We want to sell a mains electric garden tiller to people with small plots and vegetable beds who don't want a petrol engine. Plan on 50,000 a year. It will sell at about €130, so it can't cost us more than €55 to build. We're an ordinary garden-machine maker: presswork, moulding, machining, casting, welding, wire and tube work and painting here or close by, with outside firms for forgings, extrusions, gears, powder metal, heat treatment, rubber, foam and electrical parts.

It should work a strip at least 320 mm wide and still pass between rows 450 mm apart. Firm soil takes about 11 Nm at the tines, and a stone doubles that for a moment. People will hold it back with up to 80 N along the handle and lean on it with 40 N across it, per hand. Hands should be at least a metre above the ground at work. One person carries it to the shed, so 10 kg at most, and there it has to go on a shelf 900 mm long without tools. I'd like it to run half an hour without a rest.

It runs on 230 V from ordinary European sockets, through the customer's own extension lead, which may be a two-core one with no earth and up to 10 mm thick. Keep it under 1,500 W. The lead gets dragged round the garden, so an 80 N pull mustn't unplug it. Starting must take two deliberate actions, and letting go must stop it. Expect wet soil, dew, dust, stones and a damp shed.

**Design reasoning**

**What the soil asks of the motor**

I design for a little more than the brief: 12.5 Nm at the tines in steady work, 25 Nm on a stone, and 100 N along and 50 N across the handle at each hand.

Mass settles the motor. An induction motor on 50 Hz stays below 3,000 rpm, so for the same power it needs about six times the torque of a universal motor at 17,000 rpm, and roughly that much more iron. The universal motor weighs 1.7 kg; six times that is the whole 10 kg. So I buy a universal motor of 1,200 W input. At an assumed 60% efficiency it gives 720 W, or 0.404 Nm.

That needs a large reduction beside the tines, where every millimetre of gearcase costs digging depth. Two spur stages of 6.7:1 with 12-tooth pinions need an 80-tooth wheel on the tine shaft, 123 mm across its tips at module 1.5. With tines of 103 mm radius, only about 35 mm would reach below the case. A single-start worm does it in one stage: 45 teeth, module 1.5, a wheel 73 mm across. The case reaches 44 mm below the shaft, which leaves 59 mm of tine. The tines turn at 17,000 / 45 = 378 rpm, and at 69% mesh efficiency the torque is 0.404 × 45 × 0.69 = 12.5 Nm. One stage also means fewer shafts and bearings, which serves the cost.

The wheel is phosphor bronze, throated so that its teeth wrap round the worm and bear along a line. I estimate 310 MPa of contact stress at 25 Nm, still to be tested. The worm is case-hardened 16MnCr5. Its thrust, 25 Nm / 33.9 mm = 740 N, goes into a 6200 bearing, while a 608 at the foot floats. The tine shaft slides at only 0.3 m/s in its bearings, so two flanged sintered bushes will do.

The motor stands above the worm. A rigid coupling at 17,000 rpm would need the motor face and two worm seats truly in line across three castings. A 63 mm flexible shaft with square ends, with 3 mm of end float, forgives that.

**Tines**

Each rotor is two crossed steel strips, 36 × 2.5 mm, with both tips bent 50°, one strip to each side. Blanking and bending suit the volume better than forging separate tines. A stone that holds one tip at 25 Nm pushes with 243 N, about 28 mm off the strip's plane. That twists the strip with 6.8 Nm, or 3 × 6,800 / (36 × 2.5²) = 91 MPa, where C45 yields in shear near 195 MPa. The welds are to be tested. Two rotors are welded to each square sleeve, 45° apart, and one M6 bolt fixes the sleeve to the 16 mm shaft. If one side takes all 25 Nm, the bolt sees 1,560 N at each shear plane, or 78 MPa on its 20.1 mm² thread section.

**A long handle on a short shelf**

Hands a metre up on a leaning handle make the machine 1.38 m long. One joint at mid-height would also bring it under 900 mm. But the tubes can't fold quite flat, and 20° short of flat a 692 mm upper part stands out 237 mm, with the switch beside muddy tines. I use two joints and fold in a Z. The 306 mm middle section stands out only 105 mm and the grips stay at the top. The price is two more knobs and a third tube section.

The lower joint carries 50 N × 705 mm = 35 Nm a side. Friction of 0.2 between flat faces at 10 mm radius would need 35 / (0.2 × 0.01) = 17,500 N of clamping, and a class 4.6 M6 bolt yields at 4.8 kN. So the joint holds by shape: a pressed dish on the outer tube cups the next tube by 45° to each side, and a wing knob keeps them together. To fold, the user loosens the knobs and turns the section, which rides up the lips and springs each leg out 4 mm. The lower legs give another 0.7 mm to the middle ones, which makes 3 × 210,000 × 4.7 × 10 / 305² = 318 MPa, so the tubes are S355, with a 355 MPa yield.

The lower tubes are 20 × 1.5 mm. At the socket mouth, 1,040 mm below the hand, 50 N gives 52 Nm on 375 mm³, or 139 MPa. The upper sections carry less and have 1.2 mm walls. Each lower tube stands in an 88 mm deep socket of a die-cast frame, which also holds the motor. A cast saddle passes through the plastic cover, and two M4 screws, one before the tube and one behind it, clamp metal on metal.

**Wet hands and a two-core lead**

With no earth to rely on, the machine is double insulated: sleeved motor shaft, moulded bridges, plastic covers and grips. Air enters under the cap, passes a foam filter and the fan, runs down along the motor and leaves by a low front grille. A drum in the housing parts intake from exhaust and keeps splashes off the brushes.

In the right-hand grip a spring holds the lock button's flange in the path of the trigger's arm. The thumb pushes it in 6 mm, then the trigger can swing 6° onto a microswitch. On release both return. A retainer under the grip takes a bight of the extension lead, through 13 mm slots, so the grip takes the pull, not the plug.

Full input is 1,200 / 230 = 5.2 A, so a 6 A push-to-reset breaker covers jams and a bimetal cut-out guards the windings.

**Making and assembling it**

At 50,000 a year, tools pay. Gearcase halves, frame and saddles are die-cast A380, machined only at joints, seats and holes. Shield, housing, cap, grille and grips are moulded PP, with draft and openings that run to the parting where they can. The tubes' bends share one radius, the ends that carry a dish are flattened, and all are powder coated. Motor, switch, bearings, seals, cords and screws are bought.

Bushes and seals go into the case halves. The worm and the wheel on its shaft are laid in one half, with sealant and 30 g of grease, and the case is closed. Motor and shield go on the frame, the flexible shaft stands in the worm, and the frame is bolted down. Grille, housing, filter and cap follow, then the lower tubes and tine sets. The grips are closed on the upper tube, the sections joined with the knobs, and the lead clipped on with slack for both folds.

**Against the brief**

- Strip at least 320 mm: not shown yet, 358 mm over the tips but 228 mm cut. The tips leave 54 mm uncut under the gearcase and 38 mm between rotors on each side; whether that crumbles is to be tested, and if not, the tips must reach further sideways.
- Rows 450 mm apart: met, 361 mm over the shield and about 374 mm over the hanging plug.
- 11 Nm, and double on a stone: 12.5 Nm by calculation; mesh and motor efficiency to be tested. The motor's torque curve must still show the 22 Nm.
- Handle loads: tubes met, 139 MPa at 50 N across, or 161 MPa where the 100 N along the handle adds its 8.5 Nm, against a 355 MPa yield. The dishes I estimate at 135 MPa, to be tested.
- Hands a metre up: met, about 1.2 m at 20° of lean with the tines in.
- 10 kg: met, 8.3 kg, or about 8.4 kg with lead, grease and paint.
- 900 mm shelf, no tools: met, about 800 mm. The lower legs spring close to their yield. A clamp screw through the tube would need 5.5 mm holes there: of 375 mm³ about 245 would be left, which makes up to 318 × 375 / 245 = 487 MPa, past the yield. So the saddle's two screws pass beside the tube, and the legs have no holes there and stay at 318 MPa. Friction alone then holds the tube: at an assumed 1,000 N a screw and 0.1 on both sides of the tube, 2 × 1,000 × 0.1 × 2 = 400 N, against 100 N from the hand. But a leg sprung out with 390 N loads its saddle with 390 × 384 / 65 = 2,300 N, past the screws' 2,000 N, so a higher preload has to be worked out. Whether the saddles grip well enough, and whether the legs take a set, is to be tested.
- Half an hour without rest: missed. The mesh loses 720 − 495 = 225 W at full load, more than a smooth case sheds. I estimate spells of 15 minutes, to be tested. Fins would help, but would pack with soil. The mesh must lose half as much, so that half an hour heats the case no more than 15 minutes do now: a worm with several starts behind a spur stage at the motor, with ratios to be worked out and the half hour to be tested. That takes back some of what the single stage saves.
- Under 1,500 W: met, 1,200 W.
- Unearthed lead up to 10 mm thick: the 13 mm slots take it; the double insulation needs a high-voltage test, dry and damp. The 80 N pull: retainer to be tested.
- Two actions to start: met, button then trigger. Letting go cuts the power, but the tines coast: their run-down has to be timed, and a brake added if it is long.
- Wet soil, dew, dust, stones and a damp shed: seals, filter, drum and paint are drawn for them; splash, dust and rust tests are still to come.
- €55: not costed. Sintered bushes, strip tines and PP mouldings serve it; the added spur stage won't. It must all be priced before release.

Weak spots still open: there is no slip clutch, so a dead stop goes through the wheel's teeth. That shock has to be worked out, and a clutch added if they can't take it. The worm's seats are bored half by half and lined up by dowels, and its flanks are polished, not ground; how true it runs is to be tested. With 59 mm of tine below the case, deep digging takes repeated passes.

The model that follows still has the single-stage drive. That holds up its release: the drive can't give you your half hour.

design.py (build123d, millimetres) builds the pieces and their assembly, and ends with product, the parts list, where each made piece names the folder of its shop programs. Part 1 of 2:

FILE: design.py
"""Corded electric garden tiller, 230 V, 1200 W, 360 mm, with a worm drive and a folding handle."""
from functools import cache
from math import acos, asin, copysign, cos, degrees, pi, radians, sin, tan

from build123d import *


LEAN = 20  # the handle leans back from upright

# Worm drive, from the tine axis; heights run along the handle
MODULE, TEETH, WORM_D, PRESSURE, BACKLASH = 1.5, 45, 15, 20, 0.15  # 17000 rpm / 45 = 378 rpm
HELIX = degrees(asin(MODULE / WORM_D))
LEAD = round(pi * MODULE / cos(radians(HELIX)), 3)
WHEEL_D = MODULE * TEETH / cos(radians(HELIX))
CENTRES = (WHEEL_D + WORM_D) / 2
WHEEL_W, RIM_D, HUB_W, HUB_D, SEAT_D = 10, 73, 20, 30, 18
WORM_TIP, WHEEL_TIP = WORM_D / 2 + MODULE, WHEEL_D / 2 + MODULE
KEY_W, KEY_L, KEY_DEEP, KEYWAY_TO = 6, 18, 3.5, 11.8  # DIN 6885 A 6 x 6 x 18
THREAD_L, RELIEF_D, RELIEF_TOP, WORM_BODY_D, WORM_TOP = 30, 11, 24, 13, 84
FOOT_BEARING, HEAD_BEARING, INPUT_SEAL = (8, 22, 7, -31), (10, 30, 9, 61), (10, 22, 7, 73)  # 608, 6200, DIN 3760: bore, outside, width, height
WORM_SEATS, PRESS_FIT = (FOOT_BEARING, HEAD_BEARING, INPUT_SEAL), 0.01  # m5 journals
END_PLAY = (0.6, 0.2, 0.2)  # at each end of these seats: the head bearing takes the thrust, the foot bearing floats
SQUARE, SOCKET_DEEP, PILOT_D, PILOT_DEEP, FLEX_L = 5, 10, 5.2, 13, 63  # the flexible shaft stands in its socket, 3 short of the motor shaft
COUPLER_D, COUPLER_HALF, SET_SCREW = 16, 14, 4  # M4 on the flat of the motor shaft
SHAFT_D, SHAFT_END_D, SHAFT_HALF, TRACK_END = 16, 15.85, 105, 42
BUSH_D, BUSH_L, BUSH_Z, OUTPUT_SEAL, SEAL_Z = 22, 13, 14.2, (16, 26, 7), 32.5

# Gearcase: the joint is the XY plane, with Y along the handle; the halves close metal to metal on anaerobic sealant
WEB, LUG_H, BOSS_END, STOCK = 6, 10, 40, 0.4
DECK, FLANGE_T, FLANGE_HALF = 127, 7, 54  # top flange
FLANGE_BOLTS = (27, 47)  # across, along
CASE_SCREWS = [(-CENTRES - 27, 106), (-CENTRES + 27, 106), (-CENTRES - 22, 45), (8, 44), (40.5, -19), (-24, -38)]
DOWELS, DOWEL_TIGHT, DOWEL_SLIP = [(-20, 41), (-CENTRES - 29, 114.5)], 3.99, 4.03  # ISO 2338 4 x 10: they line up the two bushes
CASE_OUTLINE = [(-CENTRES - 19, -39, 12), (-27, -39.5, 5), (-18, -43.5, 20), (44, -43.5, 43), (44, 43.5, 43), (-CENTRES + 23, 50, 12),
                (-CENTRES + 23, 90, 20), (-CENTRES + 40, 123, 1), (-CENTRES - 40, 123, 1), (-CENTRES - 23, 90, 20), (-CENTRES - 23, 52, 20), (-CENTRES - 20, 36, 20)]
SEAT_RELIEF, PLUG_AT, PLUG_Z, BOLT_SEAT_Z = 1.5, (-31.6, 0), 20, 20
VENT_X, VENT_FROM, VENT_TO, VENT_W = -CENTRES + 19.4, 53, 88, 1.6  # a groove in the joint lets the case breathe into its dry neck

# Tines
BLADE_T, BLADE_W, BLADE_HOLE, BLADE_HALF = 2.5, 36, 16.2, 112
BLADE_BEND, BLADE_SKEW, BLADE_ANGLE, BLADE_R, BLADE_K = 71, 20, 50, 6, 0.43
DIMPLE_L, DIMPLE_W, DIMPLE_H, DIMPLE_FROM = 9, 2.5, 1.5, 9  # embossed just beyond the bend, not across it
BLADE_TIP = [(86, -BLADE_W / 2, 3), (BLADE_HALF - 2, 6, 2), (BLADE_HALF, BLADE_W / 2, 1.5)]
BEVEL, BEVEL_LAND = 25, 0.5
SLEEVE, SLEEVE_WALL, SLEEVE_FROM, SLEEVE_L, CROSS_BOLT, CROSS_HOLE = 20, 2.5, 58, 90, 89, 6.4
TINE_TURN, OUTER_TURN, INNER_TURN = 7 * 360 / TEETH, 23, -22  # the cross bolts, and the rotors from them

# Body, from the motor axis at the top of the shield
WALL, SHIELD_T, SHIELD_HALF = 2.5, 3, 180
SHIELD_ARCH = [(-115, -40, 1), (168, -40, 1), (128, 0, 12), (-91, 0, 30), (-106, -5.5, 4.5)]  # 255 deep, to reach over the tines at the rear
SHIELD_FRONT, SHIELD_REAR = -13, -16
SHIELD_SCREWS, POST_AT, POST_H = [(92, 70), (74, 54)], (92, 4), 50
FRAME_T, MOTOR_Z, MOTOR_HOLES, MOTOR_SHAFT = 3.5, 48, (19, 73), (10, 9, 35)  # shaft: diameter, over the flat, length
SOCKET_H, SOCKET_RING, SOCKET_D, SIDE_SCREW_Z, SIDE_SCREW_X, BOSS_H = 88, 56, 20.4, 65, 110, 76
SOCKET_X, SOCKET_RELIEF, SADDLE_D = 0.3, 7, 14  # the bore lies further out than the tube, which the saddle wedges between the edges of a relief
SHOULDER, TOWER_TOP = 72, 150
BASE = [(0, [(0, -97, 300), (82, -79, 10), (108.5, -34, 40), (108.5, 84, 14)]), (SHOULDER, [(0, -87, 300), (42, -82, 10), (104.5, -24, 30), (104.5, 81, 14)])]
TOWER = [(30, [(0, -71, 200), (34, -67, 4), (91, -25, 4), (88, 62, 16)]), (TOWER_TOP, [(0, -62, 200), (45, -53.5, 4), (65, -28, 4), (65, 56, 16)])]
CAP = [(137, [(0, -68, 300), (33, -66, 4), (46, -60.5, 4), (70, -36, 16), (67, 57, 16)]), (167, [(0, -64, 300), (33, -62, 4), (43, -55, 4), (63, -32, 16), (62, 53, 16)]),
       (193, [(0, -21, 200), (24, -19, 4), (34, -16, 4), (48, -7, 8), (47, 44, 10)])]
CAP_SCREWS, CAP_BOSS_Z = (52, 88), 169
WINDOW = [(-72, 0, 0), (72, 0, 0), (51, 29, 4), (-51, 29, 4)]
GRILLE_Y, GRILLE_BOW = -75, 12
GRILLE_FLANGE = [(-77, 0.3, 2.6), (77, 0.3, 2.6), (52.5, 32, 4), (-52.5, 32, 4)]
DRUM_R, DRUM_ROOF, EYE_R, SKIRT_R, SKIRT_FOOT = 46, 163.5, 28, 50.5, 78  # air comes in under the cap, goes down along the motor and leaves by the grille
FILTER_D, FILTER_T, FILTER_Z = 70, 8, DRUM_ROOF + 4.5  # on the fan's eye, under the cap
CORD_D, CORD_IN = 7.2, (-50, 70.5)
BREAKER_AT, BREAKER_NECK = (50, 69.5), 11  # M11 x 1

# Handle, from the tine axis
TUBE_D, TUBE_WALL, LOWER_WALL, TUBE_R, TUBE_Y = 20, 1.2, 1.5, 54, 31.5
DISH_L, DISH_T, TAPER_L = 116, 1.5, 1.2 * TUBE_D  # the dish is pressed apart and welded on a flattened end, not pressed into the tube itself
DISH_R, NEST, FLANK, LIP_R, LIP_FALL = 10.15, 45, 14.2, 3, 60  # with room for the paint, it wraps the next tube by this angle to each side, then its lips roll back to the flat
LOWER_X, LOWER_FOOT, GRIP_X = 91, DECK, 157
MIDDLE_X = LOWER_X - 2 * LOWER_WALL - DISH_T
UPPER_X = MIDDLE_X - 2 * TUBE_WALL - DISH_T
LOWER_PIVOT, UPPER_PIVOT, OVERLAP, LOWER_FOLD, UPPER_FOLD = 550, 856, 48, 160, 162
MIDDLE_FOOT, UPPER_FOOT, FLARE_Z, FLARE, GRIP_Z = 457, 782, 908, 54, 1190
PIVOT_HOLE, NECK, WASHER_M6 = 6.5, 6, (6.4, 12, 1.6)  # DIN 603 M6, ISO 7089
KNOB_SPAN, KNOB_STEM, KNOB_H, KNOB_FLOOR, NUT_M6 = 56, 11, 22, 6, (6, 10, 5.2)  # ISO 4032: thread, flats, height
CLIP_H, CLIP_WALL, CLIP_BORE, CLIP_REACH, CLIPS = 15, 1.6, 19.4, 15, [(LOWER_X, 398, 40), (MIDDLE_X, 738, 0)]  # across, height, turn

# Grips: X rearward from the tube, Y along it
GRIP_HALF, GRIP_WALL, GRIP_MOUTH, GRIP_FOOT, GRIP_REAR, TUBE_END = 18, 2.2, -163, -134, 175, -58
GRIP_OUTLINE = [(-17, GRIP_FOOT, 15), (45, GRIP_FOOT, 15), (45, -106, 12), (GRIP_REAR, -24, 35), (GRIP_REAR, 92, 35), (45, 80, 45), (-17, 8, 60)]
GRIP_OPENING = [(42, -77, 10), (149, -10, 14), (149, 56.5, 14), (58, 47, 14), (42, 25, 16)]
PIVOT, BUTTON_AT, SWITCH_AT, SPRING_AT = (42, 48), (22, 12), (-1.8, -13), (80, 61)
ARM_BACK, BACKSTOP = [(-5, 11), (34, 61)], (106, 68.8)  # the trigger's edge that rests on a rib, and the rib that takes a hard squeeze
GRIP_COLLAR, SWITCH_BOX = (-14.6, GRIP_MOUTH, 14.6, GRIP_FOOT + 14), (-19, GRIP_FOOT + 3, 14, 0, 6.5)
TONGUE, TONGUE_H = (1.15, 2.15), 2  # from the outside; it lies in a rebate of the other shell and keeps rain out of the seam
RETAINER_AT, RETAINER_TURN, RETAINER_T, RETAINER_NECK, BIGHT = (105, -53), 32, 4, 24, 13  # its slots take an extension lead up to 12
TUBE_SCREWS, PEG_HOLE, GRIP_SCREW_Z = [(0, -78), (0, -108)], 7.8, 12.5
GRIP_SCREWS = [*TUBE_SCREWS, PIVOT, (154, 68), (153, -16), RETAINER_AT]
SUPPLY_Y, LEAD_X, PLUG_HANG = 42, 24, (36, 88)  # where the cords leave and the plug hangs
TRIGGER_SWING, TRIGGER_T, BUTTON_D, BUTTON_Z, BUTTON_FLANGE, BUTTON_TOP, BUTTON_PUSH = 6, 4, 13, 3, 3.5, 26, 6
TRIGGER_SPRING, LOCK_SPRING = (0.7, 7, 13), (0.7, 8, BUTTON_TOP - 2 + GRIP_HALF - GRIP_WALL)  # wire, outside, fitted length
SWITCH_H, SWITCH_T, SWITCH_HOLES, PLUNGER = 15.9, 10.3, [(-11.1, 5.15), (11.1, -5.15)], (6.3, 10.75)  # V3 microswitch
PLUNGER_PUSH = 1.9  # it switches by 1.6 at the latest and bottoms at 2.2

UP, DOWN = (Align.CENTER, Align.CENTER, Align.MIN), (Align.CENTER, Align.CENTER, Align.MAX)
CUT = Mode.SUBTRACT


# ---------------------------------------------------------------- features that many pieces share

def slope(angle):
    return tan(radians(angle))


def rounded(corners, inset=0, z=0):
    """A face through anticlockwise corners (x, y, radius) at height z, drawn in by inset."""
    points, arcs = [Vector(x, y, z) for x, y, _ in corners], []
    for k, (here, (_, _, r)) in enumerate(zip(points, corners)):
        come, go = (here - points[k - 1]).normalized(), (points[(k + 1) % len(points)] - here).normalized()
        half, hand = radians(come.get_angle(go)) / 2, 1 if come.cross(go).Z > 0 else -1
        inward, r = (go - come).normalized(), r and max(r - hand * inset, 0.3)
        here += inward * hand * inset / cos(half)
        arcs.append((here - come * r * tan(half), here + inward * r * (1 / cos(half) - 1), here + go * r * tan(half)))
    edges = []
    for arc, following in zip(arcs, arcs[1:] + arcs[:1]):
        if arc[0] != arc[2]:
            edges.append(Edge.make_three_point_arc(*arc))
        edges.append(Edge.make_line(arc[2], following[0]))
    return Face(Wire(edges))


def oblong(x0, y0, x1, y1, r=0):
    return [(x0, y0, r), (x1, y0, r), (x1, y1, r), (x0, y1, r)]


def both_sides(half):
    """A whole outline from its right half."""
    return half + [(-x, y, r) for x, y, r in half[::-1] if x]


def blend(*faces):
    return Solid.make_loft([face.outer_wire() for face in faces], ruled=True)


def drafted(corners, z0, z1, draft=1, inset=0):
    """An extrusion from z0 that narrows toward z1."""
    return blend(rounded(corners, inset, z0), rounded(corners, inset + abs(z1 - z0) * slope(draft), z1))


def post(at, d, z0, z1, draft=1):
    """A boss or core pin, d across at z1, that widens toward z0."""
    plane = Plane((*at, z1), z_dir=(0, 0, z0 - z1))
    return Solid.make_cone(d / 2, d / 2 + abs(z1 - z0) * slope(draft), abs(z1 - z0), plane) if draft else Solid.make_cylinder(d / 2, abs(z1 - z0), plane)


def rib(a, b, root, z0=0, draft=1):
    """A drafted rib that stands on z0, with its crest from a to b."""
    along = Vector(b[0] - a[0], b[1] - a[1]).normalized()
    across, ends = Vector(-along.Y, along.X), []
    for (x, y, z), way in ((a, 1), (b, -1)):
        lean = abs(z - z0) * slope(draft)
        foot, crest = Vector(x, y, z0), Vector(x, y, z) + along * way * lean
        ends.append(Face(Wire.make_polygon([foot - across * root / 2, foot + across * root / 2, crest + across * (root / 2 - lean), crest - across * (root / 2 - lean)])))
    return blend(*ends)


def turned(*profile):
    """A solid of revolution about Z through (radius, z)."""
    return Solid.revolve(Face(Wire.make_polygon([(r, 0, z) for r, z in profile])), 360, Axis.Z)


def make_ring(bore, outside, width, edge=0):
    with BuildPart() as ring:
        Cylinder(outside / 2, width, align=UP)
        Cylinder(bore / 2, width, align=UP, mode=CUT)
        if edge:
            chamfer(ring.edges().filter_by(GeomType.CIRCLE), edge)
    return ring.part


# ---------------------------------------------------------------- gearbox

def trough(r, y0, y1):
    """A half-round hollow along the worm, y0 to y1 long at its floor, with drafted ends."""
    barrel = Solid.make_cylinder(r, y1 - y0 + 4, Plane((-CENTRES, y0 - 2, 0), z_dir=(0, 1, 0)))
    return barrel & drafted(oblong(-CENTRES - r - 2, y0, -CENTRES + r + 2, y1), r + 0.5, -1, -1.5)


def case_hollows():
    """What the core half of the die forms: wheel chamber, worm passage, vent, and seats with a relief at each shoulder."""
    hollows = [turned((0, -1), (37.8, -1), (37.1, 10.5), (35.8, 11.8), (24, 12), (18, 21.5), (15.6, 21.5), (15, BUSH_Z - STOCK), (BUSH_D / 2 - 0.3, BUSH_Z - STOCK), (BUSH_D / 2 - 0.8, SEAL_Z + STOCK), (0, SEAL_Z + STOCK)),
               trough(9, -32.5, 85), trough(12, -20, 57), trough(15, 83, DECK + 3)]
    vent = [(-CENTRES, VENT_FROM), (VENT_X, VENT_FROM), (VENT_X, VENT_TO), (-CENTRES, VENT_TO), (-CENTRES, VENT_TO - VENT_W), (VENT_X - VENT_W, VENT_TO - VENT_W), (VENT_X - VENT_W, VENT_FROM + VENT_W), (-CENTRES, VENT_FROM + VENT_W)]
    hollows.append(drafted([(x, y, 0) for x, y in vent], -1, VENT_W / 2, 5))
    for (_, outside, width, y), play in zip(WORM_SEATS, END_PLAY):
        reliefs = [(y - play, y + SEAT_RELIEF), (y + width - SEAT_RELIEF, y + width + play)]
        hollows += [trough(outside / 2 - STOCK, y + 1, y + width - 1), *[trough(outside / 2 + STOCK, *ends) for ends in reliefs]]
    return hollows


@cache
def case_casting(right):
    """One half as it leaves the die, with stock on the joint, the top flange and the seats."""
    joint, under = -STOCK, DECK - FLANGE_T
    with BuildPart() as case:
        add(drafted(CASE_OUTLINE, joint, WEB, 3))
        fillet(case.edges().group_by(Axis.Z)[-1], 0.6)
        add(turned((0, 1), (40.8, 1), (40.2, 12), (37.5, 15), (27, 15.6), (23, 23), (17.5, 29), (16.3, 29.3), (16, BOSS_END), (0, BOSS_END)))  # drum and boss
        add(Plane((-CENTRES, 0, 0), (0, 0, 1), (0, 1, 0)) * turned((0, -36.5), (11, -35), (14, -32), (15.5, -27), (15.5, 56), (18.3, 59), (18.3, under + 2), (0, under + 2)))  # worm barrel
        add(drafted(oblong(-CENTRES - FLANGE_HALF, under - 0.5, -CENTRES + FLANGE_HALF, DECK + 1.1, 2), joint, BOSS_END))
        for x in (-CENTRES - 16, -CENTRES + 16):  # gussets with a hollow curve
            with BuildPart(mode=Mode.PRIVATE) as gusset:
                add(drafted(oblong(x - 2.2, 84, x + 2.2, under + 2), 2, BOSS_END - 1))
                with Locations(Location((x, 82, 53), (0, 90, 0))):
                    Cylinder(38.5, 10, mode=CUT)
            add(gusset.part)
        for at in CASE_SCREWS:
            add(post(at, 10.5, joint, LUG_H, 3))
        if right:
            add(post(PLUG_AT, 14, 12, PLUG_Z, 3))
        split(bisect_by=Plane.XY.offset(joint))
        add([*case_hollows(), post((0, 0), OUTPUT_SEAL[1] - 1.2, BOSS_END + 1, SEAL_Z + STOCK, 2)], mode=CUT)
        for at in CASE_SCREWS:
            add(post(at, 3, LUG_H + 1, -1, 2), mode=CUT)
        if right:
            add(post(PLUG_AT, 5.5, PLUG_Z + 1, 11, 2), mode=CUT)
    return case.part


def case_half(right):
    across, along = FLANGE_BOLTS
    with BuildPart() as case:
        add(case_casting(right))
        split(bisect_by=Plane.XY)
        split(bisect_by=Plane((0, DECK, 0), z_dir=(0, -1, 0)))
        for _, outside, width, y in WORM_SEATS:  # finished half by half, in one set-up with the joint, not line-bored as a pair
            with Locations(Location((-CENTRES, y + width / 2, 0), (90, 0, 0))):
                Cylinder(outside / 2, width - 1, mode=CUT)
        add(turned((0, 12), (15.3, 12), (15.3, BUSH_Z), (BUSH_D / 2, BUSH_Z), (BUSH_D / 2, SEAL_Z), (OUTPUT_SEAL[1] / 2, SEAL_Z), (OUTPUT_SEAL[1] / 2, BOSS_END), (0, BOSS_END)), mode=CUT)
        for side in (-1, 1):
            with BuildSketch(Plane.XY.offset(BOLT_SEAT_Z)):  # flat seat for the bolt head
                with Locations((-CENTRES + side * (along + 5), DECK - FLANGE_T - 3.5)):
                    SlotCenterToCenter(22, 8)
            extrude(amount=BOSS_END, mode=CUT)
            with Locations(Location((-CENTRES + side * along, DECK, across), (90, 0, 0))):
                Cylinder(3.3, 3 * FLANGE_T, mode=CUT)
        with Locations(*CASE_SCREWS):
            Cylinder(5.5 / 2 if right else 5 / 2, LUG_H, align=UP, mode=CUT)  # M5 clearance on the right, tapped on the left
        with Locations(*DOWELS):
            Cylinder((DOWEL_SLIP if right else DOWEL_TIGHT) / 2, WEB, align=UP, mode=CUT)
        if right:
            add(post(PLUG_AT, 8, 6, PLUG_Z, 0), mode=CUT)  # M8 x 1
    return case.part


def make_gearcase_right():
    return case_half(True)


def make_gearcase_left():
    return case_half(False).mirror(Plane.XY)


def worm_profile(stock=0):
    """(radius, z) from the foot upward, with grinding stock on the journals."""
    foot, head, tip, half = (FOOT_BEARING[0] + PRESS_FIT) / 2 + stock, (HEAD_BEARING[0] + PRESS_FIT) / 2 + stock, WORM_D / 2 + MODULE, THREAD_L / 2
    low, shoulder = FOOT_BEARING[3], FOOT_BEARING[3] + FOOT_BEARING[2]
    return [(foot - stock - 0.6, low), (foot, low + 0.6 + stock), (foot, shoulder), (RELIEF_D / 2, shoulder), (RELIEF_D / 2, -half), (tip, -half), (tip, half), (RELIEF_D / 2, half), (RELIEF_D / 2, RELIEF_TOP),
            (WORM_BODY_D / 2, RELIEF_TOP), (WORM_BODY_D / 2, HEAD_BEARING[3]), (head, HEAD_BEARING[3]), (head, WORM_TOP - 2 - 2.5 * stock), (head - stock - 0.8, WORM_TOP)]


def make_worm_shaft():
    # the flanks are polished after hardening, not thread-ground
    root, tip = WORM_D / 2 - 1.25 * MODULE, WORM_D / 2 + MODULE + 0.2
    floor, mouth = 0.5, 0.5 + (tip - root) * slope(PRESSURE)
    groove = Face(Wire.make_polygon([(root, 0, -floor), (tip, 0, -mouth), (tip, 0, mouth), (root, 0, floor)]))
    turn = Solid.sweep(groove, Wire([Edge.make_helix(LEAD, LEAD, root)]), is_frenet=True)
    with BuildPart() as worm:
        add(turned((0, FOOT_BEARING[3]), *worm_profile(), (0, WORM_TOP)))
        for k in range(-4, 4):
            add(Pos(0, 0, k * LEAD) * turn, mode=CUT)
        with Locations((0, 0, WORM_TOP)):
            Box(SQUARE + 0.1, SQUARE + 0.1, SOCKET_DEEP, align=DOWN, mode=CUT)
        add(turned((0, WORM_TOP - PILOT_DEEP - PILOT_D / 2 / slope(70)), (PILOT_D / 2, WORM_TOP - PILOT_DEEP), (PILOT_D / 2, WORM_TOP), (0, WORM_TOP)), mode=CUT)
    return worm.part


def throat(z):
    """How far the teeth rise at z from the wheel's middle plane, as they wrap round the worm."""
    return WORM_TIP - (WORM_TIP ** 2 - z ** 2) ** 0.5


def tooth_gap(z):
    """The section of a gap at z: an involute, shifted outward by the throat."""
    pitch, flank = WHEEL_D / 2, slope(PRESSURE) / cos(radians(HELIX))
    base, root, top = pitch / (1 + flank ** 2) ** 0.5, pitch - 1.25 * MODULE + throat(z), RIM_D / 2 + 0.2
    involute = lambda r: tan(acos(base / r)) - acos(base / r)
    half = lambda r: pi / 2 / TEETH + (BACKLASH / 2 - throat(z) * flank) / pitch + involute(r) - involute(pitch)
    near, far = [[Vector(r, 0, z).rotate(Axis.Z, degrees(side * half(r) + z * slope(HELIX) / pitch)) for r in (root, (root + top) / 2, top)] for side in (-1, 1)]
    return Wire([Edge.make_three_point_arc(*near), Edge.make_line(near[-1], far[-1]), Edge.make_three_point_arc(*far[::-1]), Edge.make_line(far[0], near[0])])


def make_worm_wheel():
    """A throated wheel: its teeth wrap round the worm and bear along a line."""
    gap = Solid.make_loft([tooth_gap(k * (WHEEL_W + 0.4) / 6) for k in range(-3, 4)])
    with BuildPart() as wheel:
        Cylinder(RIM_D / 2, WHEEL_W)
        Torus(WHEEL_TIP + WORM_TIP, WORM_TIP, mode=CUT)
        with PolarLocations(0, TEETH):
            add(gap, mode=CUT)
        Cylinder(HUB_D / 2, HUB_W)
        Cylinder(SEAT_D / 2, HUB_W, mode=CUT)
        Box(KEYWAY_TO, KEY_W, HUB_W, align=(Align.MIN, Align.CENTER, Align.CENTER), mode=CUT)
    return wheel.part

def shaft_profile(stock=0):
    """(radius, z) from one end to the middle, with grinding stock on the tracks and the wheel seat."""
    end, track, seat = SHAFT_END_D / 2, SHAFT_D / 2 - 0.015 + stock, SEAT_D / 2 - 0.005 + stock
    return [(end - 1, SHAFT_HALF), (end, SHAFT_HALF - 2.5), (end, TRACK_END + 1), (track, TRACK_END), (track, HUB_W / 2), (seat, HUB_W / 2)]

def make_tine_shaft():
    half = [(0, SHAFT_HALF), *shaft_profile()]
    with BuildPart() as shaft:
        add(turned(*half, *[(r, -z) for r, z in half[::-1]]))
        with BuildSketch(Plane.YZ.offset(SEAT_D / 2 - KEY_DEEP)):
            SlotOverall(KEY_L, KEY_W, rotation=90)
        extrude(amount=KEY_W, mode=CUT)
        with Locations(*[Location((0, 0, z), (0, 90, 0)) for z in (-CROSS_BOLT, CROSS_BOLT)]):
            Cylinder(CROSS_HOLE / 2, SEAT_D, mode=CUT)
    return shaft.part


def make_coupler():
    d, flat, _ = MOTOR_SHAFT
    with BuildPart() as coupler:
        Cylinder(COUPLER_D / 2, 2 * COUPLER_HALF)
        with BuildSketch():
            Circle(d / 2 + 0.03)
            split(bisect_by=Plane.YZ.offset(flat - d / 2 + 0.03), keep=Keep.BOTTOM)
        extrude(amount=COUPLER_HALF, mode=CUT)
        with BuildSketch():
            RectangleRounded(SQUARE + 0.15, SQUARE + 0.15, 0.4)
        extrude(amount=-COUPLER_HALF, mode=CUT)
        with Locations(Location((0, 0, COUPLER_HALF / 2), (0, 90, 0))):
            Cylinder(SET_SCREW / 2, COUPLER_D, align=UP, mode=CUT)
    return coupler.part


# ---------------------------------------------------------------- tines

BLADE_BLANK = BLADE_TIP + [(-x, -y, r) for x, y, r in BLADE_TIP]
ALLOWANCE = radians(BLADE_ANGLE) * (BLADE_R + BLADE_K * BLADE_T)
BEND_START = Pos(BLADE_BEND, 0) * Rot(0, 0, -BLADE_SKEW) * Pos(-ALLOWANCE / 2, 0)  # X points across the bend
BEVEL_FROM, DIMPLE_AT = BLADE_BEND + 2, BEND_START * Pos(ALLOWANCE + DIMPLE_FROM, 2)


def fold(share=1, hand=1):
    """Takes what lies that far through the bend of the flat blank to its place in the blade."""
    centre = BEND_START * Pos(0, 0, hand * (BLADE_T + BLADE_R))
    return centre * Rot(0, -hand * share * BLADE_ANGLE, 0) * Pos(-share * ALLOWANCE, 0) * centre.inverse()


@cache
def make_blade_right():
    """A strip with both tips bent to +Z; it cuts when it turns anticlockwise."""
    sections = []
    for share in (0, 0.25, 0.5, 0.75, 1):
        with BuildSketch(Plane(BEND_START * Plane.YZ.offset(share * ALLOWANCE).location)) as section:
            with Locations(((share - 0.5) * ALLOWANCE * slope(BLADE_SKEW), BLADE_T / 2)):
                Rectangle(BLADE_W / cos(radians(BLADE_SKEW)), BLADE_T)
        sections.append(fold(share) * section.sketch.face())
    with BuildPart() as tip:
        extrude(rounded(BLADE_BLANK), BLADE_T)
        split(bisect_by=Plane(BEND_START * Plane.YZ.offset(ALLOWANCE).location))
        for z, mode in ((BLADE_T, Mode.ADD), (0, CUT)):
            add(DIMPLE_AT * drafted(oblong(-DIMPLE_L / 2, -DIMPLE_W / 2, DIMPLE_L / 2, DIMPLE_W / 2, 1), z + DIMPLE_H, z, -45), mode=mode)
    with BuildPart() as bevel:
        with BuildSketch(Plane.YZ.offset(BEVEL_FROM)):
            edge, rise = BLADE_W / 2 + 1, BLADE_T - BEVEL_LAND + slope(BEVEL)
            Polygon((edge - (rise + 1) / slope(BEVEL), -1), (edge, -1), (edge, rise), align=None)
        extrude(amount=BLADE_HALF - BLADE_BEND)
    with BuildPart() as blade:
        extrude(rounded(BLADE_BLANK), BLADE_T)
        for turn in (0, 180):
            split(bisect_by=Plane(Rot(0, 0, turn) * BEND_START * Plane.YZ.location), keep=Keep.BOTTOM)
        with PolarLocations(0, 2):
            add([Solid.make_loft([section.outer_wire() for section in sections]), fold() * tip.part])
            add(fold() * bevel.part, mode=CUT)
        Cylinder(BLADE_HOLE / 2, 3 * BLADE_T, mode=CUT)
    return blade.part


def make_blade_left():
    return make_blade_right().mirror(Plane.XY)


def make_sleeve():
    with BuildPart() as sleeve:
        with BuildSketch():
            RectangleRounded(SLEEVE, SLEEVE, 3)
            RectangleRounded(SLEEVE - 2 * SLEEVE_WALL, SLEEVE - 2 * SLEEVE_WALL, 3 - SLEEVE_WALL, mode=CUT)
        extrude(amount=SLEEVE_L)
        Cylinder(SHAFT_D / 2, SLEEVE_L, align=UP, mode=CUT)  # reamed after welding: four true seats for the shaft
        with Locations(Location((0, 0, CROSS_BOLT - SLEEVE_FROM), (0, 90, 0))):
            Cylinder(CROSS_HOLE / 2, SLEEVE, mode=CUT)
    return sleeve.part


# ---------------------------------------------------------------- body

def mirrored(points):
    return [(side * x, *rest) for x, *rest in points for side in (-1, 1)]


FRAME_BOLTS = mirrored([(FLANGE_BOLTS[0], y * FLANGE_BOLTS[1]) for y in (-1, 1)])
MOTOR_SCREWS = mirrored([(MOTOR_HOLES[0] / 2, y * MOTOR_HOLES[1] / 2) for y in (-1, 1)])
CAP_PLACES = mirrored([(CAP_SCREWS[0] / 2, y * CAP_SCREWS[1] / 2) for y in (-1, 1)])
FRAME_M5 = mirrored(SHIELD_SCREWS)
FRAME_BOSS_H, SOCKET_RIB_X = 12, 69
SIDE_SCREW_AT = (-13.5, 13.5)  # before and behind the tube, which needs no holes for them
SADDLE_OUTLINE = oblong(-SADDLE_D / 2, -18, SADDLE_D / 2, 18, 4)


def pedestal_room(inset):
    return drafted(oblong(-21.5, -47.5, 21.5, 47.5, 8), -1 if inset else 1, MOTOR_Z - inset * 8 / 7, 1.5, inset)


def socket_core(side):
    """The cored bore, with a relief along its inner side."""
    core = post((0, 0), SOCKET_D - 3, -1, SOCKET_H, 0.8)
    relief = post((0, 0), TUBE_D + 1.4, -1, SOCKET_H, 0.8) & drafted(oblong(-TUBE_D, -SOCKET_RELIEF, -1, SOCKET_RELIEF), SOCKET_H, -1, -0.8)
    return Pos(side * LOWER_X, TUBE_Y) * Rot(0, 0, 90 - side * 90) * (core + relief)


@cache
def frame_casting():
    with BuildPart() as frame:
        add(drafted(both_sides([(37, -59, 8), (80, 15, 6), (104, 16, 8), (101, 78, 9), (80, 78, 6), (60, 60, 10)]), 0, FRAME_T, 3))
        add(pedestal_room(0))
        for side in (-1, 1):
            socket = post((0, 0), 26.5, 0, SOCKET_H) - drafted(oblong(6, -20, 30, 20), SOCKET_H + 1, SOCKET_RING)  # open toward the saddle
            add(Pos(side * LOWER_X, TUBE_Y) * Rot(0, 0, 90 - side * 90) * socket)
            add(rib((side * (SOCKET_RIB_X - 1), TUBE_Y, SIDE_SCREW_Z + 8), (side * (LOWER_X - 5), TUBE_Y, SIDE_SCREW_Z + 8), 5, draft=0.6))
            for y in SIDE_SCREW_AT:  # these take the side screws
                add(rib((side * (LOWER_X - 8), TUBE_Y + y, SIDE_SCREW_Z + 8), (side * (LOWER_X + 6), TUBE_Y + y, SIDE_SCREW_Z + 8), 9, draft=0.6))
            add(rib((side * 19, TUBE_Y, MOTOR_Z - 6), (side * 74, TUBE_Y, MOTOR_Z), 4))
            add(rib((side * FLANGE_BOLTS[0], -FLANGE_BOLTS[1], FRAME_BOSS_H - 1), (side * 86, TUBE_Y - 7, 40), 3.6))
            add(rib((side * LOWER_X, TUBE_Y, 40), (side * SHIELD_SCREWS[0][0], SHIELD_SCREWS[0][1] - 2, FRAME_BOSS_H - 1), 3.6))
        for at in FRAME_BOLTS + FRAME_M5:
            add(post(at, 12, 1, FRAME_BOSS_H, 2))
        add(pedestal_room(FRAME_T), mode=CUT)
        add(post((0, 0), 24, MOTOR_Z + 1, MOTOR_Z - 6, 3), mode=CUT)
        for at in MOTOR_SCREWS:
            add(post(at, 5.5, MOTOR_Z + 1, MOTOR_Z - 5, 2), mode=CUT)
        add([socket_core(-1), socket_core(1)], mode=CUT)
        for at in FRAME_BOLTS + FRAME_M5:
            add(post(at, 3, FRAME_BOSS_H + 1, -1, 2), mode=CUT)
    return frame.part


def make_motor_frame():
    with BuildPart() as frame:
        add(frame_casting())
        for places, d in ((FRAME_BOLTS, 6), (FRAME_M5, 5), (mirrored([(LOWER_X + SOCKET_X, TUBE_Y)]), SOCKET_D)):  # M6, M5, tube sockets
            with Locations(*places):
                Cylinder(d / 2, SOCKET_H, align=UP, mode=CUT)
        for side in (-1, 1):
            with Locations(*[Plane((side * (LOWER_X + 8), TUBE_Y + y, SIDE_SCREW_Z), z_dir=(side, 0, 0)) for y in SIDE_SCREW_AT]):
                Cylinder(4 / 2, 18, align=DOWN, mode=CUT)  # M4
    return frame.part


def make_tube_saddle():
    """It passes through the housing, so that the side screws on z = 0 clamp the tube and not the plastic."""
    reach = SIDE_SCREW_X - LOWER_X
    with BuildPart() as saddle:
        add(drafted(SADDLE_OUTLINE, 0, reach - 7.6))
        with Locations(Location((0, 0, reach), (0, 90, 0))):
            Cylinder(TUBE_D / 2 - 0.025, 2 * SADDLE_D, mode=CUT)  # a little tight, so that it grips the tube
        add([post((0, y), 4.5, reach, 0, 2) for y in SIDE_SCREW_AT], mode=CUT)
    return saddle.part


def shield_arch(inset, half):
    """All that lies under the shield's top, drawn in by inset."""
    with BuildPart() as arch:
        extrude(Plane.YZ * rounded(SHIELD_ARCH, inset), half, both=True)
        for side in (-1, 1):  # raised creases
            foot, crest = sorted((side * 118, side * 172)), sorted((side * 135, side * 139))
            add(blend(rounded(oblong(foot[0], -87, foot[1], 120, 6), z=-1 - inset), rounded(oblong(crest[0], -80, crest[1], 110, 1.5), z=4.5 - inset)))
    return arch.part


def shield_hem():
    """All that lies below the shield's front and rear edges."""
    with BuildPart() as hem:
        with BuildSketch(Plane.YZ):
            Polygon((-200, -90), (200, -90), (200, SHIELD_REAR), (20, SHIELD_REAR), (0, SHIELD_FRONT), (-200, SHIELD_FRONT), align=None)
        extrude(amount=SHIELD_HALF + 60, both=True)
    return hem.part


def post_hollow(at, inset=0):
    return post(at, 9.4 + 2 * inset, -SHIELD_T - 1, POST_H - WALL + inset)


def make_shield():
    with BuildPart() as shield:
        add(shield_arch(0, SHIELD_HALF + 2))
        with BuildPart():  # beads along both side edges
            for side in (-1, 1):
                faces = [Plane.YZ.offset(side * x) * rounded(SHIELD_ARCH, inset) for x, inset in ((SHIELD_HALF - 7, 0.5), (SHIELD_HALF - 4, -1.5), (SHIELD_HALF + 2, -1.5))]
                add(blend(*faces))
        add([shield_arch(SHIELD_T, SHIELD_HALF + 9), shield_hem()], mode=CUT)
        add(drafted(oblong(-SHIELD_HALF - 0.7, -130, SHIELD_HALF + 0.7, 170), SHIELD_REAR - 1, 10, 2), mode=Mode.INTERSECT)
        for side in (-1, 1):
            add(rib((side * 106, -62, -11), (side * 166, -62, -SHIELD_T - 0.2), 2.3, 3) & shield_arch(1, SHIELD_HALF))
            add(rib((side * 107, -62, -5), (side * 107, 50, -5), 2.2, -1))
            add(rib((side * 25, 80, 3), (side * 70, 80, 3), 2, -1))  # locates the housing
        for x in range(-56, 57, 28):  # back the grille
            add(rib((x, GRILLE_Y, 22), (x, GRILLE_Y + 12, 8), 2.2, -1, 0.6))
        add(rib((-25, GRILLE_Y - GRILLE_BOW - 1.1, 1.8), (25, GRILLE_Y - GRILLE_BOW - 1.1, 1.8), 2, -1.5))  # lip before the grille
        for at in mirrored([POST_AT]):
            add(post(at, 14, -1, POST_H))
            add([post_hollow(at), post(at, 4.6, 0, POST_H, 0)], mode=CUT)
        add(drafted(oblong(-BOSS_END - 0.6, -FLANGE_HALF - 0.6, BOSS_END + 0.6, FLANGE_HALF + 0.6, 1), -SHIELD_T - 1, 1, 0), mode=CUT)
        with Locations(*mirrored(SHIELD_SCREWS)):
            Cylinder(2.9, 3 * SHIELD_T, mode=CUT)
    return shield.part


def skin(levels, inset):
    """A faceted body through levels (z, half outline), drawn in by inset at its sides and top."""
    drops = [1 if inset else 0, *[0.6 * inset] * (len(levels) - 2), inset]
    return blend(*[rounded(both_sides(half), inset, z - drop) for (z, half), drop in zip(levels, drops)])


@cache
def housing_body(inset):
    low = -1 if inset else 0
    with BuildPart() as base:
        add(skin(BASE, inset))
        split(bisect_by=Plane((0, -86, 36), z_dir=(0, -sin(radians(30)), cos(radians(30)))).offset(-inset), keep=Keep.BOTTOM)  # the shoulder falls to the brow
        fillet([edge for edge in base.edges() if edge.bounding_box().min.Z > 20], 4.5 - inset)
    with BuildPart() as ear:
        add(drafted(oblong(55, TUBE_Y - 24, 106.8, TUBE_Y + 24, 12), 10, 115, 1, inset))
        split(bisect_by=Plane((78, 0, 104), z_dir=(sin(radians(21)), 0, cos(radians(21)))).offset(-inset), keep=Keep.BOTTOM)
        add(drafted(oblong(95, TUBE_Y - 22.5, SIDE_SCREW_X + 1.3, TUBE_Y + 22.5, 3), low, BOSS_H - inset, 1, inset))  # boss of the side screws
        add(post((56.5, -28), 22 - 2 * inset, 80, TOWER_TOP - inset))  # corner column
    with BuildPart() as body:
        add([base.part, skin(TOWER, inset), ear.part, ear.part.mirror(Plane.YZ)])
    return body.part


def window():
    return Plane.XZ * drafted([(-72.7, -1, 0), (72.7, -1, 0), *WINDOW[2:]], -GRILLE_Y - 6, 160, 0)


def side_pin(side, reach=5):
    """The hole for a tube saddle."""
    return Plane((side * SIDE_SCREW_X, TUBE_Y, SIDE_SCREW_Z), (0, 0, 1), (side, 0, 0)) * drafted(SADDLE_OUTLINE, reach, -WALL - 0.5, 1, -0.25)


def cord_hole(reach=1):
    """For a strain relief bushing: 12.7 across, with flats 11.4 apart."""
    return post((0, 0), 12.7, reach, -4, 0) & drafted(oblong(-7, -5.7, 7, 5.7), reach, -4, 0)


def fan_room(inset=0):
    """The inside of the drum round the fan, with its eye."""
    r, roof = DRUM_R + inset, DRUM_ROOF + inset
    return turned((0, TOWER_TOP - 4), (r + 0.3, TOWER_TOP - 4), (r, roof), (EYE_R + inset, roof), (EYE_R + inset, DRUM_ROOF + 2), (0, DRUM_ROOF + 2))


def air_guide():
    """Part of the housing: a drum that parts the fan's eye from its rim and keeps splashes out, and a skirt round the motor."""
    r, roof, fence = DRUM_R + WALL, DRUM_ROOF + WALL, FILTER_D / 2
    with BuildPart() as guide:
        for wall, draft, mode in ((2.4, 0.5, Mode.ADD), (0, -0.5, CUT)):
            half, radius = DRUM_R + 0.6 + wall, SKIRT_R + wall
            barrel = post((0, 0), 2 * (radius - (TOWER_TOP - SKIRT_FOOT) * slope(draft)), TOWER_TOP - 1, SKIRT_FOOT, draft)
            add(barrel & drafted(oblong(-70, -half, 70, half), TOWER_TOP - 1, SKIRT_FOOT, draft), mode=mode)
        add(turned((EYE_R, TOWER_TOP - 1), (r + 0.3, TOWER_TOP - 1), (r, roof), (fence + 2, roof), (fence + 1.8, FILTER_Z + 4), (fence + 0.2, FILTER_Z + 4), (fence, roof),
                   (EYE_R + WALL, roof), (EYE_R + WALL, FILTER_Z), (EYE_R, FILTER_Z)))
        for x in range(-20, 21, 10):  # bars carry the filter and keep fingers out
            y = ((EYE_R + 1.4) ** 2 - x ** 2) ** 0.5
            add(drafted(oblong(x - 0.9, -y, x + 0.9, y), DRUM_ROOF + 2, FILTER_Z))
    return guide.part


def make_housing():
    with BuildPart() as housing:
        add(housing_body(0))
        add([housing_body(WALL), window()], mode=CUT)
        add(air_guide())
        add([fan_room(), post(BREAKER_AT, BREAKER_NECK + 0.3, SHOULDER + 1, SHOULDER - 4, 0)], mode=CUT)
        for at in mirrored([(LOWER_X, TUBE_Y)]):
            add(post(at, TUBE_D + 1.2, 110, 88, 0.6), mode=CUT)
        for at in mirrored([POST_AT]):
            add(post(at, 8.4, SHOULDER - 1, POST_H, 0.6))
            add(post(at, 3.1, POST_H, SHOULDER - 4, 0.5), mode=CUT)
        for at in CAP_PLACES:
            add(post(at, 8.4, TOWER_TOP - 1, CAP_BOSS_Z, 0.6))
            add(post(at, 3.1, CAP_BOSS_Z, TOWER_TOP + 1, 0.5), mode=CUT)
        add([side_pin(-1), side_pin(1), Pos(*CORD_IN, SHOULDER) * cord_hole()], mode=CUT)
        add(Pos(*CORD_IN) * drafted(oblong(-8, -6.4, 8, 6.4, 2), SHOULDER - WALL - 0.2, SHOULDER - 2.1), mode=CUT)  # thinner for the bushing's barb
    return housing.part


def cap_notches():
    """The skirt ends on the housing, but for the tongue in front."""
    low = CAP[0][0] - 1
    with BuildPart() as notches:
        add(drafted(oblong(-130, -130, 130, 130), low, TOWER_TOP, 0))
        add(blend(rounded(oblong(-41, -140, 41, -50), z=low), rounded(oblong(-46, -140, 46, -49), z=TOWER_TOP)), mode=CUT)
        for k in range(-4, 5):
            add(drafted(oblong(9 * k - 3, 47, 9 * k + 3, 130), TOWER_TOP - 1, TOWER_TOP + 13, 3))
        for x, y in mirrored([(90, 9 * k) for k in range(5)]):
            add(drafted(oblong(x - 34, y - 3, x + 34, y + 3), TOWER_TOP - 1, TOWER_TOP + 13, 3))
    return notches.part


def screw_well(at, inset=0):
    return post(at, 9 + 2 * inset, CAP[-1][0] + 1, CAP_BOSS_Z + WALL - inset)


def make_cap():
    top = CAP[-1][0]
    with BuildPart() as room:
        add(skin(CAP, WALL))
        for at in CAP_PLACES:
            add(post(at, 13, top, CAP_BOSS_Z), mode=CUT)
        for x in (-11.5, 11.5):  # hold the filter down
            add(rib((x, -16, FILTER_Z + 0.72 * FILTER_T), (x, 24, FILTER_Z + 0.72 * FILTER_T), 1.7, top, 0.6), mode=CUT)
    with BuildPart() as cap:
        add(skin(CAP, 0))
        add([room.part, cap_notches()], mode=CUT)
        for at in CAP_PLACES:
            add([screw_well(at), post(at, 4.6, CAP_BOSS_Z - 1, top, 0)], mode=CUT)
        for x in (-23, 0, 23):  # grooves along the top
            add(drafted(oblong(x - 4.5, -30, x + 4.5, 34, 3), top + 1, top - 1.1, 35), mode=CUT)
    return cap.part


def make_grille():
    """Its back lies on z = 0, with Y upward."""
    with BuildPart() as grille:
        add(drafted(WINDOW, 0, GRILLE_BOW, 1, 0.3))
        with Locations(Location((0, 0, GRILLE_BOW - 300), (90, 0, 0))):
            Cylinder(300, 80, mode=Mode.INTERSECT)
        add(drafted(GRILLE_FLANGE, 0, 2))
        with BuildPart(mode=Mode.PRIVATE) as slots:
            for k in range(4):
                add(drafted(oblong(-80, 3.2 + 6.2 * k, 80, 7.2 + 6.2 * k), -1, GRILLE_BOW + 1, -1))
            add(drafted(WINDOW, -1, GRILLE_BOW + 1, -1, 3.1), mode=Mode.INTERSECT)
            for side in (-1, 1):
                add(rib((side * 26, 0, GRILLE_BOW + 1), (side * 30, 30, GRILLE_BOW + 1), 2.2, -1), mode=CUT)
        add(slots.part, mode=CUT)
    return grille.part


def make_filter():
    with BuildPart() as pad:
        Cylinder(FILTER_D / 2, FILTER_T, align=UP)
    return pad.part


# ---------------------------------------------------------------- handle

def bent_tube(*corners, wall=TUBE_WALL):
    """Tube along corners (x, z), every bend on the same radius."""
    with BuildPart() as tube:
        with BuildLine(Plane.XZ) as path:
            FilletPolyline(*corners, radius=TUBE_R) if len(corners) > 2 else Line(*corners)
        with BuildSketch(Plane(path.line @ 0, z_dir=path.line % 0)):
            Circle(TUBE_D / 2)
            Circle(TUBE_D / 2 - wall, mode=CUT)
        sweep()
    return tube.part


def dish_hill(inset):
    """All that lies under a dish's face, drawn in by inset; its length runs along X."""
    floor = DISH_T - DISH_R * (1 / cos(radians(NEST)) - 1)
    y, z = FLANK * cos(radians(NEST)), floor + FLANK * sin(radians(NEST))
    section = both_sides([(y + (z + 8) / slope(LIP_FALL), -8, 0), (y, z, LIP_R), (0, floor, DISH_R)])
    return extrude(Plane.YZ.offset(OVERLAP) * rounded(section, inset), DISH_L, (-1, 0, 0))


def make_dish():
    """Its back lies on z = 0, with the pivot at the origin."""
    with BuildPart() as dish:
        add(dish_hill(0))
        add(dish_hill(DISH_T), mode=CUT)
        split(bisect_by=Plane.XY.offset(-0.01))
        Cylinder(PIVOT_HOLE / 2, TUBE_D, mode=CUT)
    return dish.part


def flat_end(wall):
    """A tube's end at z = 0, pressed shut against its +X side, with the pivot hole."""
    side, width = TUBE_D / 2 - wall, pi * (TUBE_D - wall) / 2 + wall
    oval = lambda x, z, across, thick, inset: rounded(oblong(x - thick / 2, -across / 2, x + thick / 2, across / 2, thick / 2 - 0.02), inset, z)
    taper = lambda inset: blend(oval(0, -DISH_L - TAPER_L, TUBE_D, TUBE_D, inset), oval(side, -DISH_L, width, 2 * wall, min(inset, wall - 0.35)))
    with BuildPart() as end:
        add(taper(0))
        add(taper(wall), mode=CUT)
        extrude(oval(side, 0, width, 2 * wall, 0), DISH_L, (0, 0, -1))
        with Locations(Location((side, 0, -OVERLAP), (0, 90, 0))):
            Cylinder(PIVOT_HOLE / 2, TUBE_D, mode=CUT)
    return end.part


def pivot_holes(x, z):
    """A round hole through both legs, square on their inner sides for the necks of the carriage bolts."""
    with BuildPart() as holes:
        with Locations(Location((0, 0, z), (0, 90, 0))):
            Cylinder(PIVOT_HOLE / 2, 2 * x + TUBE_D + 1)
            Box(PIVOT_HOLE, PIVOT_HOLE, 2 * x)
    return holes.part


def make_lower_tube():
    top = LOWER_PIVOT + OVERLAP - LOWER_FOOT
    with BuildPart() as tube:
        add(bent_tube((0, 0), (0, top - DISH_L - TAPER_L), wall=LOWER_WALL))
        add(Pos(0, 0, top) * flat_end(LOWER_WALL))
    return tube.part

def make_middle_tube():
    top = UPPER_PIVOT + OVERLAP - MIDDLE_FOOT
    leg = top - DISH_L - TAPER_L
    with BuildPart() as tube:
        add(bent_tube((-MIDDLE_X, leg), (-MIDDLE_X, 0), (MIDDLE_X, 0), (MIDDLE_X, leg)))
        with PolarLocations(MIDDLE_X, 2):
            add(Pos(0, 0, top) * flat_end(TUBE_WALL))
        add(pivot_holes(MIDDLE_X, LOWER_PIVOT - MIDDLE_FOOT), mode=CUT)
    return tube.part

def make_upper_tube():
    knee = FLARE_Z - UPPER_FOOT + TUBE_R * slope(FLARE / 2)
    side = [(UPPER_X, 0), (UPPER_X, knee), (GRIP_X, knee + (GRIP_X - UPPER_X) / slope(FLARE)), (GRIP_X, GRIP_Z + TUBE_END - UPPER_FOOT)]
    with BuildPart() as tube:
        add(bent_tube(*[(-x, z) for x, z in side[::-1]], *side))
        add(pivot_holes(UPPER_X, UPPER_PIVOT - UPPER_FOOT), mode=CUT)
        with Locations(*[Location((0, 0, GRIP_Z + y - UPPER_FOOT), (0, 90, 0)) for _, y in TUBE_SCREWS]):
            Cylinder(PEG_HOLE / 2, 2 * GRIP_X + TUBE_D + 1, mode=CUT)
    return tube.part


def knob_wings(inset):
    half = KNOB_SPAN / 2
    with BuildPart() as wings:
        add(drafted([(-half, -5, 4.5), (0, -12, 16), (half, -5, 4.5), (half, 5, 4.5), (0, 12, 16), (-half, 5, 4.5)], KNOB_STEM - bool(inset), KNOB_H - inset, 3, inset))
        fillet(wings.edges().group_by(Axis.Z)[-1], 3.2 - inset)
    return wings.part


def make_knob():
    with BuildPart() as knob:
        add(knob_wings(0))
        add(knob_wings(2), mode=CUT)
        add(post((0, 0), 15, KNOB_H - 1, 0))
        add(post((0, 0), 6.4, 0, KNOB_FLOOR, 0.6), mode=CUT)
        with BuildSketch(Plane.XY.offset(KNOB_FLOOR)):  # the nut is moulded in
            RegularPolygon(NUT_M6[1] / 2, 6, major_radius=False)
        extrude(amount=NUT_M6[2], mode=CUT)
        add(post((0, 0), 8.5, KNOB_H, KNOB_FLOOR + NUT_M6[2]), mode=CUT)
    return knob.part


def make_cable_clip():
    with BuildPart() as clip:
        rings = [((0, 0), CLIP_BORE), ((-CLIP_REACH, 0), CORD_D - 0.2), ((CLIP_REACH, 0), CORD_D - 0.2)]
        for at, d in rings:
            add(post(at, d + 2 * CLIP_WALL, 0, CLIP_H, 0.6))
        for (x, _), d in rings:
            add(post((x, 0), d, CLIP_H, 0, 0.6), mode=CUT)
            add(drafted([(x - 0.36 * d, 0, 0), (x + 0.36 * d, 0, 0), (x + 0.46 * d, 0.7 * d + 1, 0), (x - 0.46 * d, 0.7 * d + 1, 0)], 0, CLIP_H, -0.6), mode=CUT)  # mouth with a lead-in
    return clip.part


# ---------------------------------------------------------------- grips

@cache
def grip_body(switch, inset):
    """Half a loop grip above z = 0, drawn in by inset."""
    low = -1 if inset else 0
    with BuildPart() as body:
        add(drafted(GRIP_OUTLINE, low, GRIP_HALF - inset, 1.5, inset))
        add(drafted(GRIP_OPENING, low, GRIP_HALF - inset, -1.5, -inset), mode=CUT)
        fillet(body.faces().sort_by(Axis.Z)[-1].outer_wire().edges(), 14 - inset)
        fillet(body.faces().sort_by(Axis.Z)[-1].inner_wires()[0].edges(), 10 - inset)
        with BuildPart() as collar:
            add(drafted(oblong(*GRIP_COLLAR), low, 15 - inset, 1.5, inset))
            fillet(collar.edges().group_by(Axis.Z)[-1].filter_by(Axis.Y), 13 - inset)
        if switch:
            with BuildPart() as box:  # the square shoulder over the switch
                add(drafted(oblong(*SWITCH_BOX), low, GRIP_HALF - 1.5 - inset, 1.5, inset))
                fillet(box.edges().group_by(Axis.Z)[-1], 5.5 - inset)
    return body.part


SWITCH_PEGS = [(SWITCH_AT[0] + x, SWITCH_AT[1] + y) for x, y in SWITCH_HOLES]
SUPPLY_BUSH = Plane((GRIP_REAR, SUPPLY_Y, 0), (0, 1, 0), (1, 0, 0)).location
LEAD_BUSH = Plane((LEAD_X, GRIP_FOOT, 0), (1, 0, 0), (0, -1, 0)).location
RETAINER = Pos(*RETAINER_AT) * Rot(0, 0, RETAINER_TURN)


def trigger_slot(low=-1):
    return drafted(oblong(47, 28, 117, 58), low, TRIGGER_T / 2 + 0.4, 0)


def retainer_slot(low=-1):
    return RETAINER * drafted(oblong(-RETAINER_NECK / 2 - 0.1, -20, RETAINER_NECK / 2 + 0.1, -8), low, RETAINER_T / 2 + 0.1, 0)


def seam(switch, insets, z0, z1):
    """A strip along a shell's rim, between two insets."""
    with BuildPart() as strip:
        with BuildSketch(Plane.XY.offset(z0)):
            for inset, mode in zip(insets, (Mode.ADD, CUT)):
                loop = rounded(GRIP_OUTLINE, inset) - rounded(GRIP_OPENING, -inset)
                add(loop + [rounded(oblong(*box), inset) for box in (GRIP_COLLAR, SWITCH_BOX)[:1 + switch]], mode=mode)
        extrude(amount=z1 - z0, dir=(0, 0, 1))
    return strip.part


def rebate(switch):
    return seam(switch, (TONGUE[0] - 0.15, TONGUE[1] + 0.3), -1, TONGUE_H + 0.2)


def tongue(switch):
    """It breaks off where something passes through the seam."""
    with BuildPart() as strip:
        add(seam(switch, TONGUE, -TONGUE_H, 0))
        with Locations((0, GRIP_MOUTH)):
            Box(TUBE_D + 0.6, 10, 10, mode=CUT)
        if switch:
            with Locations(SUPPLY_BUSH, LEAD_BUSH):
                Box(13.2, 10, 10, mode=CUT)
            add([trigger_slot(-3), retainer_slot(-3)], mode=CUT)
    return strip.part


def switch_ribs(inner):
    """Spring seat, the trigger's rest, side guide and backstop, a rest for the cord retainer, walls between tube and wiring, and a brace for the button's guide."""
    stand = lambda a, b, z=0, root=1.9: rib((*tuple(a)[:2], z), (*tuple(b)[:2], z), root, GRIP_HALF, 0.6)
    low, high = map(Vector, ARM_BACK)
    rest, out = low + (high - low) / 4, (high - low).normalized().rotate(Axis.Z, 90)
    x, y, lean = SPRING_AT[0], SPRING_AT[1] + TRIGGER_SPRING[2], (GRIP_HALF - TRIGGER_T / 2) * slope(0.6)
    ribs = [stand((x - 6, y), (x + 6, y), root=4.2), stand(rest - out * lean, rest + out * 12), stand(rest - out * 6.5, rest + out * 12, TRIGGER_T / 2 + 0.3),
            stand(BACKSTOP, (BACKSTOP[0], 92), root=2.6)]
    ribs += [RETAINER * stand((-RETAINER_NECK / 2, 0), (RETAINER_NECK / 2, 0), RETAINER_T / 2 + 0.1)]
    ribs += [stand((-20, TUBE_END + 3.5), (14, TUBE_END + 3.5)), stand((13.3, TUBE_END + 3.5), (13.3, GRIP_FOOT))]
    return ribs + [stand(Vector(BUTTON_AT) + (5, -5), Vector(BUTTON_AT) + (21, -21), BUTTON_Z)] * inner
